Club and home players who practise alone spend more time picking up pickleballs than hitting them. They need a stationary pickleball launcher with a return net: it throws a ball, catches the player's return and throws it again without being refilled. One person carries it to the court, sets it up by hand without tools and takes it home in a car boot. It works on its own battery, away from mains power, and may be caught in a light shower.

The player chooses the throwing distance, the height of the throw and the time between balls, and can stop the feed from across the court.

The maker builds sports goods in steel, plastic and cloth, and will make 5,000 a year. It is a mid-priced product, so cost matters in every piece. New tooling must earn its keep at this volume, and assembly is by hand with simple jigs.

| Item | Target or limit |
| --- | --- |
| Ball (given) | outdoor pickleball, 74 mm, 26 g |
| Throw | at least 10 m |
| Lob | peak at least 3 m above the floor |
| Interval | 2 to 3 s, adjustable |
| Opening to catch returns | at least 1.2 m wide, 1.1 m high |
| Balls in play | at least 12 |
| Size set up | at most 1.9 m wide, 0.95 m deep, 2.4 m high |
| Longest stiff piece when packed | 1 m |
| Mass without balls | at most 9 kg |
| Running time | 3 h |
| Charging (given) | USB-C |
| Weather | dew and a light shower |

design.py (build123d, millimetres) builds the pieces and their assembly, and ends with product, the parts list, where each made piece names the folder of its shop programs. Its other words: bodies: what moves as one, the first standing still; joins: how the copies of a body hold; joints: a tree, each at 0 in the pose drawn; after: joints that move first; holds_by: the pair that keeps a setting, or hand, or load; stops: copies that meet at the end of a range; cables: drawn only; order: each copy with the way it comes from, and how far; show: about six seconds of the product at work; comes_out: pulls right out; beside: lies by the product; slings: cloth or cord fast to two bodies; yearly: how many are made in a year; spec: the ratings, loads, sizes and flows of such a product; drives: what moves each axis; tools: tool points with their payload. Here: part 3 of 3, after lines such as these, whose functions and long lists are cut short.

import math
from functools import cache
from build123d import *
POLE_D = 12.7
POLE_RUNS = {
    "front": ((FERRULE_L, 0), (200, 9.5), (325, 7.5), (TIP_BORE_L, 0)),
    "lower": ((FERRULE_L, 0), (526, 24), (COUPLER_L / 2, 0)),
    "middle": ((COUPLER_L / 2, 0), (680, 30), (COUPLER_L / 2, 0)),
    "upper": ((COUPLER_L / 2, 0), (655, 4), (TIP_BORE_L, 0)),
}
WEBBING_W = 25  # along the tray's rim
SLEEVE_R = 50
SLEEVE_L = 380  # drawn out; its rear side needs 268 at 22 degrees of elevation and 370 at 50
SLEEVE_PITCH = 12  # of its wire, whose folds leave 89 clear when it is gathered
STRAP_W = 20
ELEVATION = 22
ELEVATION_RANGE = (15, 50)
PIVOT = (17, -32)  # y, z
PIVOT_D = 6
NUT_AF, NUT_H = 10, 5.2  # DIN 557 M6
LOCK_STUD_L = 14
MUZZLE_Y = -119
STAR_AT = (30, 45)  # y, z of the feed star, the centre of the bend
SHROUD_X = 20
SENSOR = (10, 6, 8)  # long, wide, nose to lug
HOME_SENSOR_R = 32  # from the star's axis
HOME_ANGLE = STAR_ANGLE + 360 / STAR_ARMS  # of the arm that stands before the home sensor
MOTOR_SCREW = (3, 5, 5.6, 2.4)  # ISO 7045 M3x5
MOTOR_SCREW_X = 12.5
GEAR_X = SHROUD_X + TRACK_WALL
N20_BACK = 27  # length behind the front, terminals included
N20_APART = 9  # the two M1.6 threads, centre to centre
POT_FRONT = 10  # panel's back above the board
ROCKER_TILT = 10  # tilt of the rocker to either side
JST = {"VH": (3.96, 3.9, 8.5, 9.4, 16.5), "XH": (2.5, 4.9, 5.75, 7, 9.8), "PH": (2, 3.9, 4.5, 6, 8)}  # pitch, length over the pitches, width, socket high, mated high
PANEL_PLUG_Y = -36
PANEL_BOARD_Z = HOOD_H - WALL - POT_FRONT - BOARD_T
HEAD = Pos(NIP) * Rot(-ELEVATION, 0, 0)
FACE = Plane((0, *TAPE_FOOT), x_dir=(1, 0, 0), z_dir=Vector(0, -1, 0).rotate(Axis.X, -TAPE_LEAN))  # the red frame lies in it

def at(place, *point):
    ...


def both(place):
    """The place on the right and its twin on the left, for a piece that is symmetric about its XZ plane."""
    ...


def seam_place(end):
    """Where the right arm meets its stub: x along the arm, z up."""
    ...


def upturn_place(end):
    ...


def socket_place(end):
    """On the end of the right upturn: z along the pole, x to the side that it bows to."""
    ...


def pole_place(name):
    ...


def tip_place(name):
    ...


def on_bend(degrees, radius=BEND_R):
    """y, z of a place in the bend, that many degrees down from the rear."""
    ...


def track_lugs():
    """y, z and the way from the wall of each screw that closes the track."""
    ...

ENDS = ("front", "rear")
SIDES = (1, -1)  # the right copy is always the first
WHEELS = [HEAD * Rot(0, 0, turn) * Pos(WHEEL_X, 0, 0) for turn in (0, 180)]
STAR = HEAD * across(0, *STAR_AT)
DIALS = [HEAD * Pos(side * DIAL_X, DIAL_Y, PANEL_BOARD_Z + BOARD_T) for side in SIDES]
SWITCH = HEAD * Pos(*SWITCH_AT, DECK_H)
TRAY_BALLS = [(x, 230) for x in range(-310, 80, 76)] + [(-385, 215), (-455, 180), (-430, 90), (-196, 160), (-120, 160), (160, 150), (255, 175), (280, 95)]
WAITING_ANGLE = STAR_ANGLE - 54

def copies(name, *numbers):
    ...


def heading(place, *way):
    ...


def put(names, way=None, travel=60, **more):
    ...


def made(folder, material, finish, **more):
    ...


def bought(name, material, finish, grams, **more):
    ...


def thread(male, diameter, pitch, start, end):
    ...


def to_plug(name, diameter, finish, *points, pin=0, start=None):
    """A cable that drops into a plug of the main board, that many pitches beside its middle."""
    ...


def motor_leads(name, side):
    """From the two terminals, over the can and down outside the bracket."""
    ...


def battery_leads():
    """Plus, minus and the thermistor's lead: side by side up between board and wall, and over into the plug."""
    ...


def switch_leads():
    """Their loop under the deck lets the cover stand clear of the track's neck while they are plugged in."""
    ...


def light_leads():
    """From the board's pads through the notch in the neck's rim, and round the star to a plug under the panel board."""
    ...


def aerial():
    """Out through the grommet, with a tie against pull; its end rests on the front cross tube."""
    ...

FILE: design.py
def arm_steps(n, end, place, upturn_, socket):
    arm_ = f"{end.capitalize()} arm-{(n - 1) % 2 + 1}"
    inward = heading(place, -1, 0, 0)
    steps = [put(arm_), put(f"Spigot-{n}", inward, 100), put(f"Upturn-{n}", heading(upturn_, 1, 0, 0)), put(f"Snap button-{n}", inward, 110), put(f"Pole socket-{n}", heading(socket, 0, 0, 1), 80), put(f"Pad-{n}", heading(place, 0, 0, -1))]
    return [{"group": f"arm {n}", "steps": steps}, put(f"@arm {n}", -inward, 100)]


def wheel_steps(n, outward):
    wheel = {"group": f"wheel {n}", "steps": [put(f"Wheel hub-{n}"), put(f"Tyre-{n}", in_place="poured")]}  # the tyre is injected over the hub
    steps = [put(f"Motor bracket-{n}"), put([f"Wheel motor-{n}", f"Wheel motor shaft-{n}"], UP), put(copies("Motor screw", 2 * n - 1, 2 * n), -UP), wheel, put(f"@wheel {n}", -UP)]
    return [{"group": f"drive {n}", "steps": steps}, put(f"@drive {n}", outward), put(copies("Bracket screw", 2 * n - 1, 2 * n), outward)]


def pole_steps(n):
    axis = lambda place: heading(both(place)[n - 1], 0, 0, 1)
    front, lower, middle, upper = (axis(pole_place(name)) for name in POLE_RUNS)
    return [put(f"Ferrule-{n}", front, 80), put(f"Front pole-{n}", front, 120), put(f"Pole tip-{n}", axis(tip_place("front"))),
            put(f"Ferrule-{n + 2}", lower, 80), put(f"Lower pole-{n}", lower, 120), put(f"Coupler-{n}", middle, 80), put(f"Middle pole-{n}", middle, 80),
            put(f"Coupler-{n + 2}", upper, 80), put(f"Upper pole-{n}", upper, 80), put(f"Pole tip-{n + 2}", axis(tip_place("upper")))]


UP, BACK, RIGHT = heading(HEAD, 0, 0, 1), heading(HEAD, 0, 1, 0), Vector(1, 0, 0)
POLE_STEEL = "structural steel S355"
STEEL, WHITE_PAINT, WHITE, BLACK, RED = "mild steel S235", "#eeeeea paint", "#f4f4f2 plastic", "#141414 plastic", "#e62a48 fabric"
PAIR = ((1, "red plastic"), (-1, "black plastic"))
PANEL_ROUTE = ((-12, -38, 54), (-28, -31, 53), (-39, -14, 55), (-43, 18, 53), (-45, 32, 44), (-46, 43, 33), (-51, 75, 30), (-50, 108, 29),
               (-35, 126, 30), (4, 127, 31), (16, 137, 31), (4, 147, 30), (-32, 146, 24))  # with a service loop behind the neck
SWITCH_LOOP = ((10, 145, 12), (-32, 144, 11), (-42, 134, 11), (-32, 124, 11), (15, 125, 9), (40, 128, 8))
LIGHT_ROUTE = ((10, 32.7, 94), (18, 35.3, 86), (24, 37.5, 77), (28, 27, 73), (33, -8, 69), (35, -27, 60), (22, -36, 54))
BLACK_CLOTH = "#1b1b1d fabric"
WHEEL_MOTOR = "brushed DC motor RS-545, 7.4 V, 7000 rpm, 0.015 N m, 10 W, ball-raced, shaft 5 x 18 knurled, with suppression capacitor"
FEED_MOTOR = "micro metal gear motor N20, 6 V, 30 rpm"
POTENTIOMETER = "PCB potentiometer 9 mm, 10k linear, M7 bush, D shaft 15"
ROCKER = "rectangular rocker switch 21 x 15, cut-out 19.2 x 13, 1-pole, 10 A"
NETTING = "knotted PE netting, 45 mm square mesh, 2 mm twine"
TAPPING = {"bought": "TAPPING 2.9x9.5"}
SCREWS = {"Track screw": len(track_lugs()), "Sensor screw": 2, "Bracket screw": 4, "Foot screw": 2, "Board screw": 4, "Collar screw": 2, "Shell screw": 6}
MAIN_PLUGS = ["Battery plug-1", "Switch plug-1", *copies("Motor plug", 1, 2), "Feed plug-1", *copies("Sensor plug", 1, 2), "Panel plug-1"]
PUSH, FLIGHT = 120 - WAITING_ANGLE, 900  # the star lets the next ball into the wheels, which throw it
BALLS = copies("Ball", *range(2, len(TRAY_BALLS) + 2))
ARMS = [(end, *places) for end in ENDS for places in zip(both(seam_place(end)), both(upturn_place(end)), both(socket_place(end)))]

product = {
    "name": "Pickleball feeder with return net",
    "yearly": 5000,
    "pieces": {
        "Front cross tube": made("front_cross_tube", STEEL, WHITE_PAINT),
        "Rear cross tube": made("rear_cross_tube", STEEL, WHITE_PAINT),
        "Rail": made("rail", STEEL, WHITE_PAINT),
        "Front stub": made("front_stub", STEEL, WHITE_PAINT),
        "Rear stub": made("rear_stub", STEEL, WHITE_PAINT),
        "Stand plate": made("stand_plate", STEEL, WHITE_PAINT),
        "Front arm": made("front_arm", STEEL, WHITE_PAINT),
        "Rear arm": made("rear_arm", STEEL, WHITE_PAINT),
        "Upturn": made("upturn", STEEL, WHITE_PAINT),
        "Spigot": made("spigot", STEEL, WHITE_PAINT),
        "Snap button": bought("tube snap button 6 mm, single, for 22 mm square tube", "spring steel", "zinc steel", 3.9, flexible=True),
        "Pad": made("pad", "rubber EPDM", "black rubber"),
        "Pole socket": made("pole_socket", "PA6-GF30", BLACK),
        **{f"{name.capitalize()} pole": bought(f"pultruded fibreglass rod {POLE_D} x {sum(length for length, _ in runs):.0f}", "fibreglass", BLACK, round(0.24 * sum(length for length, _ in runs))) for name, runs in POLE_RUNS.items()},
        "Ferrule": made("ferrule", POLE_STEEL, "black paint"),
        "Coupler": made("coupler", POLE_STEEL, "chrome"),
        "Pole tip": made("pole_tip", "PA6-GF30", BLACK),
        **{f"{name} loop": bought("braided polyester cord 4 mm", "fabric", "white fabric", 2) for name in ("Front", "Rear", "Top")},
        "Tray front": made("tray_front", "fabric", BLACK_CLOTH),
        "Tray rear": made("tray_rear", "fabric", BLACK_CLOTH),
        "Tray right": made("tray_right", "fabric", BLACK_CLOTH),
        "Tray left": made("tray_left", "fabric", BLACK_CLOTH),
        "Rim webbing": bought(f"polyester webbing {WEBBING_W} mm, 4.5 m", "fabric", "#2a2a2d fabric", 65),
        "Feed sleeve": bought(f"flexible polyester cloth duct {2 * SLEEVE_R} x {SLEEVE_L}, with a wire helix at {SLEEVE_PITCH} pitch", "fabric", BLACK_CLOTH, 70),
        "Sleeve strap": bought(f"hook-and-loop cinch strap {STRAP_W} x 400", "fabric", BLACK_CLOTH, 5),
        "Tie": made("tie", "fabric", BLACK_CLOTH),
        "Side tape": made("side_tape", "fabric", RED),
        "Top tape": made("top_tape", "fabric", RED),
        "Pole sleeve": made("pole_sleeve", "fabric", RED),
        "Net": bought(NETTING + ", 3.1 m2", "fabric", BLACK_CLOTH, 250),
        "Front strip": bought(NETTING + ", 0.25 m2", "fabric", BLACK_CLOTH, 20),
        "Curtain": bought(NETTING + ", 1.2 m2", "fabric", BLACK_CLOTH, 90),
        "Lower shell": made("lower_shell", "ABS", WHITE),
        "Upper shell": made("upper_shell", "ABS", WHITE),
        "Muzzle": made("muzzle", "ABS", WHITE),
        "Collar": made("collar", "ABS", WHITE),
        "Lens": made("lens", "PC", "#6f7dff plastic"),
        "Right track": made("right_track", "PA6-GF30", WHITE),
        "Left track": made("left_track", "PA6-GF30", WHITE),
        "Feed star": made("feed_star", "acetal (POM)", WHITE),
        "Gear motor": bought(FEED_MOTOR, "steel", "zinc steel", 8.5, threads=[thread(False, 1.6, 0.35, (x, 0, 0), (x, 0, -1.5)) for x in (N20_APART / 2, -N20_APART / 2)]),
        "Gear motor shaft": bought(FEED_MOTOR, "steel", "steel", 1.5),
        "Gear motor screw": {"bought": "ISO7045 M1.6x3"},  # set with threadlocker
        "Sensor": bought("reflective infrared sensor with screw lug and leads, 5 V, 20 mA", "PC", BLACK, 1.5),
        "Motor bracket": made("motor_bracket", "steel DC01", "zinc steel"),
        "Wheel motor": bought(WHEEL_MOTOR, "steel", "zinc steel", 160, threads=[thread(False, MOTOR_SCREW[0], 0.5, (0, y, 0), (0, y, 4)) for y in (MOTOR_SCREW_X, -MOTOR_SCREW_X)]),
        "Wheel motor shaft": bought(WHEEL_MOTOR, "steel", "steel", 10),
        "Motor screw": {"bought": "ISO7045 M3x5"},  # set with threadlocker
        "Wheel hub": made("wheel_hub", "PA6-GF30", WHITE),
        "Tyre": made("tyre", "TPE", "black rubber"),  # 50 Shore A, a grade that bonds to nylon
        **{name: TAPPING for name in SCREWS},
        "Pivot nut": bought("square nut DIN 557 M6", "steel", "zinc steel", 2.9, threads=[thread(False, PIVOT_D, 1, (0, 0, 0), (0, 0, NUT_H))]),
        "Friction washer": made("friction_washer", "rubber NBR", "black rubber"),
        "Knob washer": {"bought": "ISO7089 M6"},
        "Lock knob": bought("knurled thumb knob 18, M6x14 stud", "steel", BLACK, 7, threads=[thread(True, PIVOT_D, 1, (0, 0, 0), (0, 0, -LOCK_STUD_L))]),
        "Battery": bought("lithium-ion battery pack 2 x 18650, 7.4 V, 3350 mAh, with 8 A protection board and thermistor", "steel", "#2a6fd0 plastic", 98),
        "Battery foam": made("battery_foam", "foam", "dark grey foam"),
        "Main board": made("main_board", "FR4", "green"),
        "Battery plug": bought("JST VH connector, 3 ways, socket and plug, 10 A", "PA66", WHITE, 2),
        "Switch plug": bought("JST VH connector, 2 ways, socket and plug, 10 A", "PA66", WHITE, 1.4),
        "Motor plug": bought("JST XH connector, 2 ways, socket and plug, 3 A", "PA66", WHITE, 0.5),
        "Feed plug": bought("JST PH connector, 2 ways, socket and plug, 2 A", "PA66", WHITE, 0.3),
        "Sensor plug": bought("JST PH connector, 3 ways, socket and plug, 2 A", "PA66", WHITE, 0.4),
        "Panel plug": bought("JST PH connector, 6 ways, socket and plug, 2 A", "PA66", WHITE, 0.7),
        "Light plug": bought("JST PH connector, 2 ways, socket and plug, 2 A", "PA66", WHITE, 0.3),
        "Panel board": made("panel_board", "FR4", "green"),
        "Potentiometer": bought(POTENTIOMETER, "zinc steel", "zinc steel", 3.4, threads=[thread(True, 7, 0.75, (0, 0, POT_FRONT + 0.5), (0, 0, POT_FRONT + 5))]),
        "Potentiometer shaft": bought(POTENTIOMETER, "aluminium", "aluminium", 1.1),
        "Potentiometer nut": bought("panel nut M7x0.75", "brass", "nickel", 0.6, threads=[thread(False, 7, 0.75, (0, 0, 0), (0, 0, 2))]),
        "Setting knob": bought("control knob for shaft 6 mm D, 13 x 16, black", "ABS", BLACK, 1.7),
        "Lamp": bought("LED 5 mm, blue, 20 mA, on a spacer", "epoxy", "#4a5cff plastic", 0.4),
        "Light board": made("light_board", "FR4", "white"),
        "Switch": bought(ROCKER, "PA66", BLACK, 3),
        "Switch rocker": bought(ROCKER, "PA66", BLACK, 1),
        "Grommet": bought("rubber grommet for a 5 mm hole, 5 x 3, 1.5 mm panel", "rubber", "black rubber", 0.2, flexible=True),
        "Cable tie": bought("cable tie 2.5 x 100", "PA66", WHITE, 0.1),
        "Remote": bought("433 MHz remote control fob, 4 keys, with its CR2032 cell", "ABS", WHITE, 22),
        "Ball": bought("pickleball 74 mm, 40 holes", "HDPE", "#e2f22a plastic", 26, prop=True),
    },
    "bodies": {
        "frame": ["Front cross tube-1"],
        "head": ["Lower shell-1", "Upper shell-1", "Muzzle-1", "Collar-1", "Lens-1", "Right track-1", "Left track-1", "Gear motor-1", "Battery-1", "Battery foam-1", "Main board-1", "Panel board-1", "Light board-1", "Lamp-1", "Switch-1",
                 "Panel plug-2", "Light plug-1", "Grommet-1", "Cable tie-1", "Feed sleeve-1", "Sleeve strap-1", *MAIN_PLUGS, *copies("Motor screw", 1, 2, 3, 4), *[copy for name, count in SCREWS.items() for copy in copies(name, *range(1, count + 1))],
                 *[copy for name in ("Gear motor screw", "Sensor", "Motor bracket", "Wheel motor", "Pivot nut", "Friction washer", "Knob washer", "Lock knob", "Potentiometer", "Potentiometer nut") for copy in copies(name, 1, 2)]],
        "right wheel": ["Wheel hub-1", "Tyre-1", "Wheel motor shaft-1"],
        "left wheel": ["Wheel hub-2", "Tyre-2", "Wheel motor shaft-2"],
        "star": ["Feed star-1", "Gear motor shaft-1"],
        "distance knob": ["Potentiometer shaft-1", "Setting knob-1"],
        "interval knob": ["Potentiometer shaft-2", "Setting knob-2"],
        "rocker": ["Switch rocker-1"],
        "next ball": ["Ball-1"],
    },

    "joins": [
        # MIG welds
        *[[f"{end} cross tube-1", other, "weld"] for end in ("Front", "Rear") for other in (*copies("Rail", 1, 2), *copies(f"{end} stub", 1, 2))],
        *[[f"Stand plate-{n}", f"Rail-{n}", "weld"] for n in (1, 2)],
        *[[f"{end} arm-{n}", f"{other}-{n + k}", "weld"] for end, k in (("Front", 0), ("Rear", 2)) for n in (1, 2) for other in ("Upturn", "Spigot")],
        *[[f"Snap button-{n + k}", other, "snap"] for end, k in (("Front", 0), ("Rear", 2)) for n in (1, 2) for other in (f"Spigot-{n + k}", f"{end} stub-{n}")],
        *[[f"Pad-{n}", other, "glue"] for n, other in enumerate([*copies("Front arm", 1, 2), *copies("Rear arm", 1, 2)], 1)],
        *[[f"Pole socket-{n}", f"Upturn-{n}", "glue"] for n in (1, 2, 3, 4)],
        *[join for n, side in ((1, "right"), (2, "left")) for join in (
            [f"Ferrule-{n}", f"Front pole-{n}", "glue"], [f"Ferrule-{n + 2}", f"Lower pole-{n}", "glue"],
            [f"Pole tip-{n}", f"Front pole-{n}", "glue"], [f"Pole tip-{n + 2}", f"Upper pole-{n}", "glue"], [f"Coupler-{n}", f"Lower pole-{n}", "glue"], [f"Coupler-{n + 2}", f"Middle pole-{n}", "glue"],
            [f"Front loop-{n}", f"Pole tip-{n}", "tie"], [f"Top loop-{n}", f"Pole tip-{n + 2}", "tie"], [f"Rear loop-{n}", f"Middle pole-{n}", "tie"],  # only hooked on; the bowed poles keep them taut
            [f"Front loop-{n}", "Tray front-1", "sew"], [f"Rear loop-{n}", "Tray rear-1", "sew"], [f"Top loop-{n}", f"Side tape-{n}", "sew"], [f"Tie-{n}", "Tray front-1", "sew"],
            *[[f"Side tape-{n}", other, "sew"] for other in ("Top tape-1", "Net-1", "Front strip-1", "Rim webbing-1")], [f"Pole sleeve-{n}", "Net-1", "sew"],
            [f"Tyre-{n}", f"Wheel hub-{n}", "overmould"], [f"Wheel hub-{n}", f"Wheel motor shaft-{n}", "press"], [f"Setting knob-{n}", f"Potentiometer shaft-{n}", "press"], [f"Potentiometer-{n}", "Panel board-1", "solder"],
            [f"Friction washer-{n}", "Lower shell-1", "glue"])],
        *[[f"Tray {side}-1", other, "sew"] for side in ("right", "left") for other in ("Tray front-1", "Tray rear-1")],
        *[[f"Tray {panel}-1", other, "sew"] for panel in ("front", "rear", "right", "left") for other in ("Rim webbing-1", "Feed sleeve-1")],
        ["Sleeve strap-1", "Feed sleeve-1", "tie"], ["Feed sleeve-1", "Collar-1", "tie"],  # the strap binds the sleeve's foot under the spout's bead
        ["Net-1", "Rim webbing-1", "sew"], ["Net-1", "Top tape-1", "sew"], ["Curtain-1", "Top tape-1", "sew"], ["Front strip-1", "Rim webbing-1", "sew"],
        ["Lens-1", "Collar-1", "glue"], ["Battery foam-1", "Battery-1", "glue"], ["Switch-1", "Upper shell-1", "snap"], ["Grommet-1", "Lower shell-1", "snap"], ["Lamp-1", "Panel board-1", "solder"],
        ["Panel plug-2", "Panel board-1", "solder"], ["Light plug-1", "Panel board-1", "solder"], *[[plug, "Main board-1", "solder"] for plug in MAIN_PLUGS],  # only the socket is soldered; its plug is drawn in one with it
    ],
    "joints": [
        {"name": "elevation", "type": "hinge", "on": "frame", "moves": "head", "at": at(HEAD, 0, *PIVOT), "axis": -RIGHT, "range": [angle - ELEVATION for angle in ELEVATION_RANGE], "holds_by": ["Friction washer-1", "Stand plate-1"]},
        {"name": "right wheel", "type": "hinge", "on": "head", "moves": "right wheel", "at": WHEELS[0].position, "axis": UP},
        {"name": "left wheel", "type": "hinge", "on": "head", "moves": "left wheel", "at": WHEELS[1].position, "axis": -UP},
        {"name": "feed", "type": "hinge", "on": "head", "moves": "star", "at": STAR.position, "axis": -RIGHT, "after": {"shot": FLIGHT}},
        *[{"name": name, "type": "hinge", "on": "head", "moves": f"{name} knob", "at": at(place, 0, 0, POT_FRONT), "axis": -UP, "range": [-150, 150], "holds_by": [f"Potentiometer shaft-{n}", f"Potentiometer-{n}"]}
          for n, name, place in zip((1, 2), ("distance", "interval"), DIALS)],
        {"name": "power", "type": "hinge", "on": "head", "moves": "rocker", "at": at(SWITCH, 0, 0, 1), "axis": BACK, "range": [0, 2 * ROCKER_TILT], "holds_by": ["Switch rocker-1", "Switch-1"]},
        {"name": "shot", "type": "slide", "on": "star", "moves": "next ball", "axis": heading(HEAD * Rot(PUSH, 0, 0), 0, -1, 0), "range": [0, FLIGHT], "after": {"feed": PUSH}, "comes_out": True, "holds_by": "load"},
    ],
    "stops": [{"joint": "elevation", "at": angle - ELEVATION, "between": ["Lower shell-1", "Stand plate-1"]} for angle in ELEVATION_RANGE],
    "slings": [["Feed sleeve-1", "frame", "head"]],  # its gathers open by 102 at the rear between 22 and 50 degrees, where it bends at a radius of 90
    "drives": [
        *[{"joint": f"{side} wheel", "by": [f"Wheel motor-{n}", f"Wheel motor shaft-{n}"], "rated": 0.015, "peak": 0.03, "speed": 36000} for n, side in ((1, "right"), (2, "left"))],
        {"joint": "feed", "by": ["Gear motor-1", "Gear motor shaft-1"], "rated": 0.05, "peak": 0.18, "speed": 150},  # the 6 V motor on 5 V
    ],
    "tools": [{"on": "Muzzle-1", "at": at(HEAD, 0, MUZZLE_Y, 0), "payload_kg": 0.026}],
    # Rails: 7.4 V from the protected pack, by 20 AWG leads, through a 7 A fuse and the rocker switch (the controller holds each wheel to 2.9 A); 5 V, 0.5 A from the
    # regulator on the main board; 5 V, 2 A from the USB-C socket to the charger. The rocker cuts all three drives.
    # Wheel motors: a low-side MOSFET each with its freewheel diode and a shunt, by 22 AWG pairs to XH plugs. Feed motor: an H-bridge on 5 V, by a
    # 26 AWG pair. Ball and home sensors: controller inputs, by 3-core leads. Knobs and lamp: two 3-core leads to one plug, and on from there by a
    # plugged pair to the light. Remote: receiver and aerial. The switch's and the panel's leads are long enough to be plugged in with the cover lifted 140.
    "cables": [
        *battery_leads(),
        *switch_leads(),
        *motor_leads("right motor", 1), *motor_leads("left motor", -1),
        *[to_plug("feed motor", 1, colour, (GEAR_X + N20_BACK, STAR_AT[0] + way * 4, STAR_AT[1]), (51.5 - 0.5 * way, 32.5 + 3.5 * way, 41), (51.5 - 0.5 * way, 39 + way, 33), (47, 52, 22 + way), (46, 72, 15 + way), (44, 96, way), pin=way / 2, start=(1, 0.3, -0.5)) for way, colour in PAIR],
        to_plug("ball sensor", 2, "grey plastic", (-48, 66, 17), (-47, 73, 9.5), (-45, 105, 9), (-47, 123, 3), start=(0, 0, -1)),
        to_plug("home sensor", 2, "grey plastic", (-SHROUD_X - 6, *on_bend(HOME_ANGLE, HOME_SENSOR_R - SENSOR[1] / 2)), (-30, 10, 53), (-36, 20, 49), (-39, 32, 43), (-40, 42, 31), (-45, 63, 26), (-48, 87, 25), (-49, 113, 10)),
        *[to_plug("panel", 2, "grey plastic", (way * 1.5 * JST["PH"][0], PANEL_PLUG_Y, PANEL_BOARD_Z - JST["PH"][4]), *[(x, y, z - way * 1.1) for x, y, z in PANEL_ROUTE], (-47, 143 + 2.5 * way, 8), pin=way * 1.5, start=(0, 0, -1)) for way in SIDES],
        *light_leads(),
        aerial(),
    ],
    "order": [
        put("Front cross tube-1"), put(copies("Rail", 1, 2), (0, 1, 0)), put("Rear cross tube-1", (0, 1, 0)),
        *[put([f"Front stub-{n}", f"Rear stub-{n}"], side * RIGHT) for n, side in enumerate(SIDES, 1)], put(copies("Stand plate", 1, 2), (0, 0, 1)),
        *[step for n, places in enumerate(ARMS, 1) for step in arm_steps(n, *places)],
        {"group": "head", "steps": [
            put("Lower shell-1"), put("Grommet-1", UP), put(copies("Pivot nut", 1, 2), UP), put("Battery-1", UP), put("Battery foam-1", UP),
            {"group": "main board", "steps": [put("Main board-1"), put(MAIN_PLUGS, UP)]}, put("@main board", UP), put(copies("Board screw", 1, 2, 3, 4), UP), put("Cable tie-1", in_place="tied"),
            {"group": "launcher", "steps": [
                put("Right track-1"), put(["Gear motor-1", "Gear motor shaft-1"], RIGHT), put(copies("Gear motor screw", 1, 2), -RIGHT), put("Feed star-1", -RIGHT), put("Ball-1", -RIGHT, 100),
                put("Left track-1", -RIGHT), put(copies("Track screw", 1, 2, 3, 4, 5), -RIGHT), put(copies("Sensor", 1, 2), -RIGHT), put(copies("Sensor screw", 1, 2), -RIGHT),
                *wheel_steps(1, RIGHT), *wheel_steps(2, -RIGHT), put("Muzzle-1", -BACK)]},
            put("@launcher", UP, 80), put(copies("Foot screw", 1, 2), UP, 120),
            {"group": "cover", "steps": [
                put("Upper shell-1"), put(["Switch-1", "Switch rocker-1"], UP),
                {"group": "panel", "steps": [put("Panel board-1"), put([*copies("Potentiometer", 1, 2), *copies("Potentiometer shaft", 1, 2), "Lamp-1"], UP), put(["Panel plug-2", "Light plug-1"], -UP)]},
                put("@panel", -UP, 110), put(copies("Potentiometer nut", 1, 2), UP), put(copies("Setting knob", 1, 2), UP),
                {"group": "collar", "steps": [put("Collar-1"), put("Lens-1", path=[BACK * 20, UP * -40]), put("Light board-1", -UP)]},
                put("@collar", UP), put(copies("Collar screw", 1, 2), -UP, 120)]},
            put("@cover", UP, 140), put(copies("Shell screw", 1, 2, 3, 4, 5, 6), -UP), put("Friction washer-1", RIGHT), put("Friction washer-2", -RIGHT)]},
        put("@head", UP, 120), *[put(f"{name}-{n}", side * RIGHT) for n, side in enumerate(SIDES, 1) for name in ("Knob washer", "Lock knob")],
        *pole_steps(1), *pole_steps(2),
        {"group": "net", "steps": [
            put("Tray front-1"), put(["Tray right-1", "Tray left-1"], (0, 0, 1)), put("Tray rear-1", (0, 1, 0)), put("Rim webbing-1", (0, 0, 1)), put("Feed sleeve-1", UP, 300), put(copies("Tie", 1, 2), (0, 0, -1)),
            put("Net-1", (0, 0, 1)), put("Top tape-1", FACE.z_dir), put("Front strip-1", (0, 0, 1)), put(copies("Side tape", 1, 2), FACE.z_dir), put("Curtain-1", (0, 0, 1), 700), put(copies("Pole sleeve", 1, 2), (0, 1, 0)),
            put([copy for name in ("Front", "Rear", "Top") for copy in copies(f"{name} loop", 1, 2)], in_place="tied")]},
        # The user unfolds the net, slides the rear poles through its sleeves and bows all four poles into its loops
        put("@net", in_place="opened"), put("Sleeve strap-1", in_place="wound"), put(BALLS, (0, 0, 1), 100), put("Remote-1", (0, 0, 1)),
    ],
    "beside": ["Remote-1"],
    "show": [
        {"move": {"elevation": 15, "distance": 90, "power": 2 * ROCKER_TILT}, "seconds": 1.2},
        {"light": True, "seconds": 0.3},
        {"move": {"right wheel": 1080, "left wheel": 1080, "elevation": 0}, "seconds": 1.2},
        {"move": {"right wheel": 3600, "left wheel": 3600, "feed": PUSH}, "seconds": 1.5, "steady": True},
        {"move": {"right wheel": 6120, "left wheel": 6120, "shot": FLIGHT}, "seconds": 1.5, "steady": True},
    ],
    "spec": {"size": [1670, 820, 2130],
             "grams": 8000, "volts": 7.4, "watts": 8, "run_hours": 3,
             "loads": [{"on": f"Tyre-{n}", "newtons": 100, "way": side * 0.75 * RIGHT + 0.66 * BACK} for n, side in enumerate(SIDES, 1)]},  # squeeze and recoil with the hardest ball, which last 5 ms
}
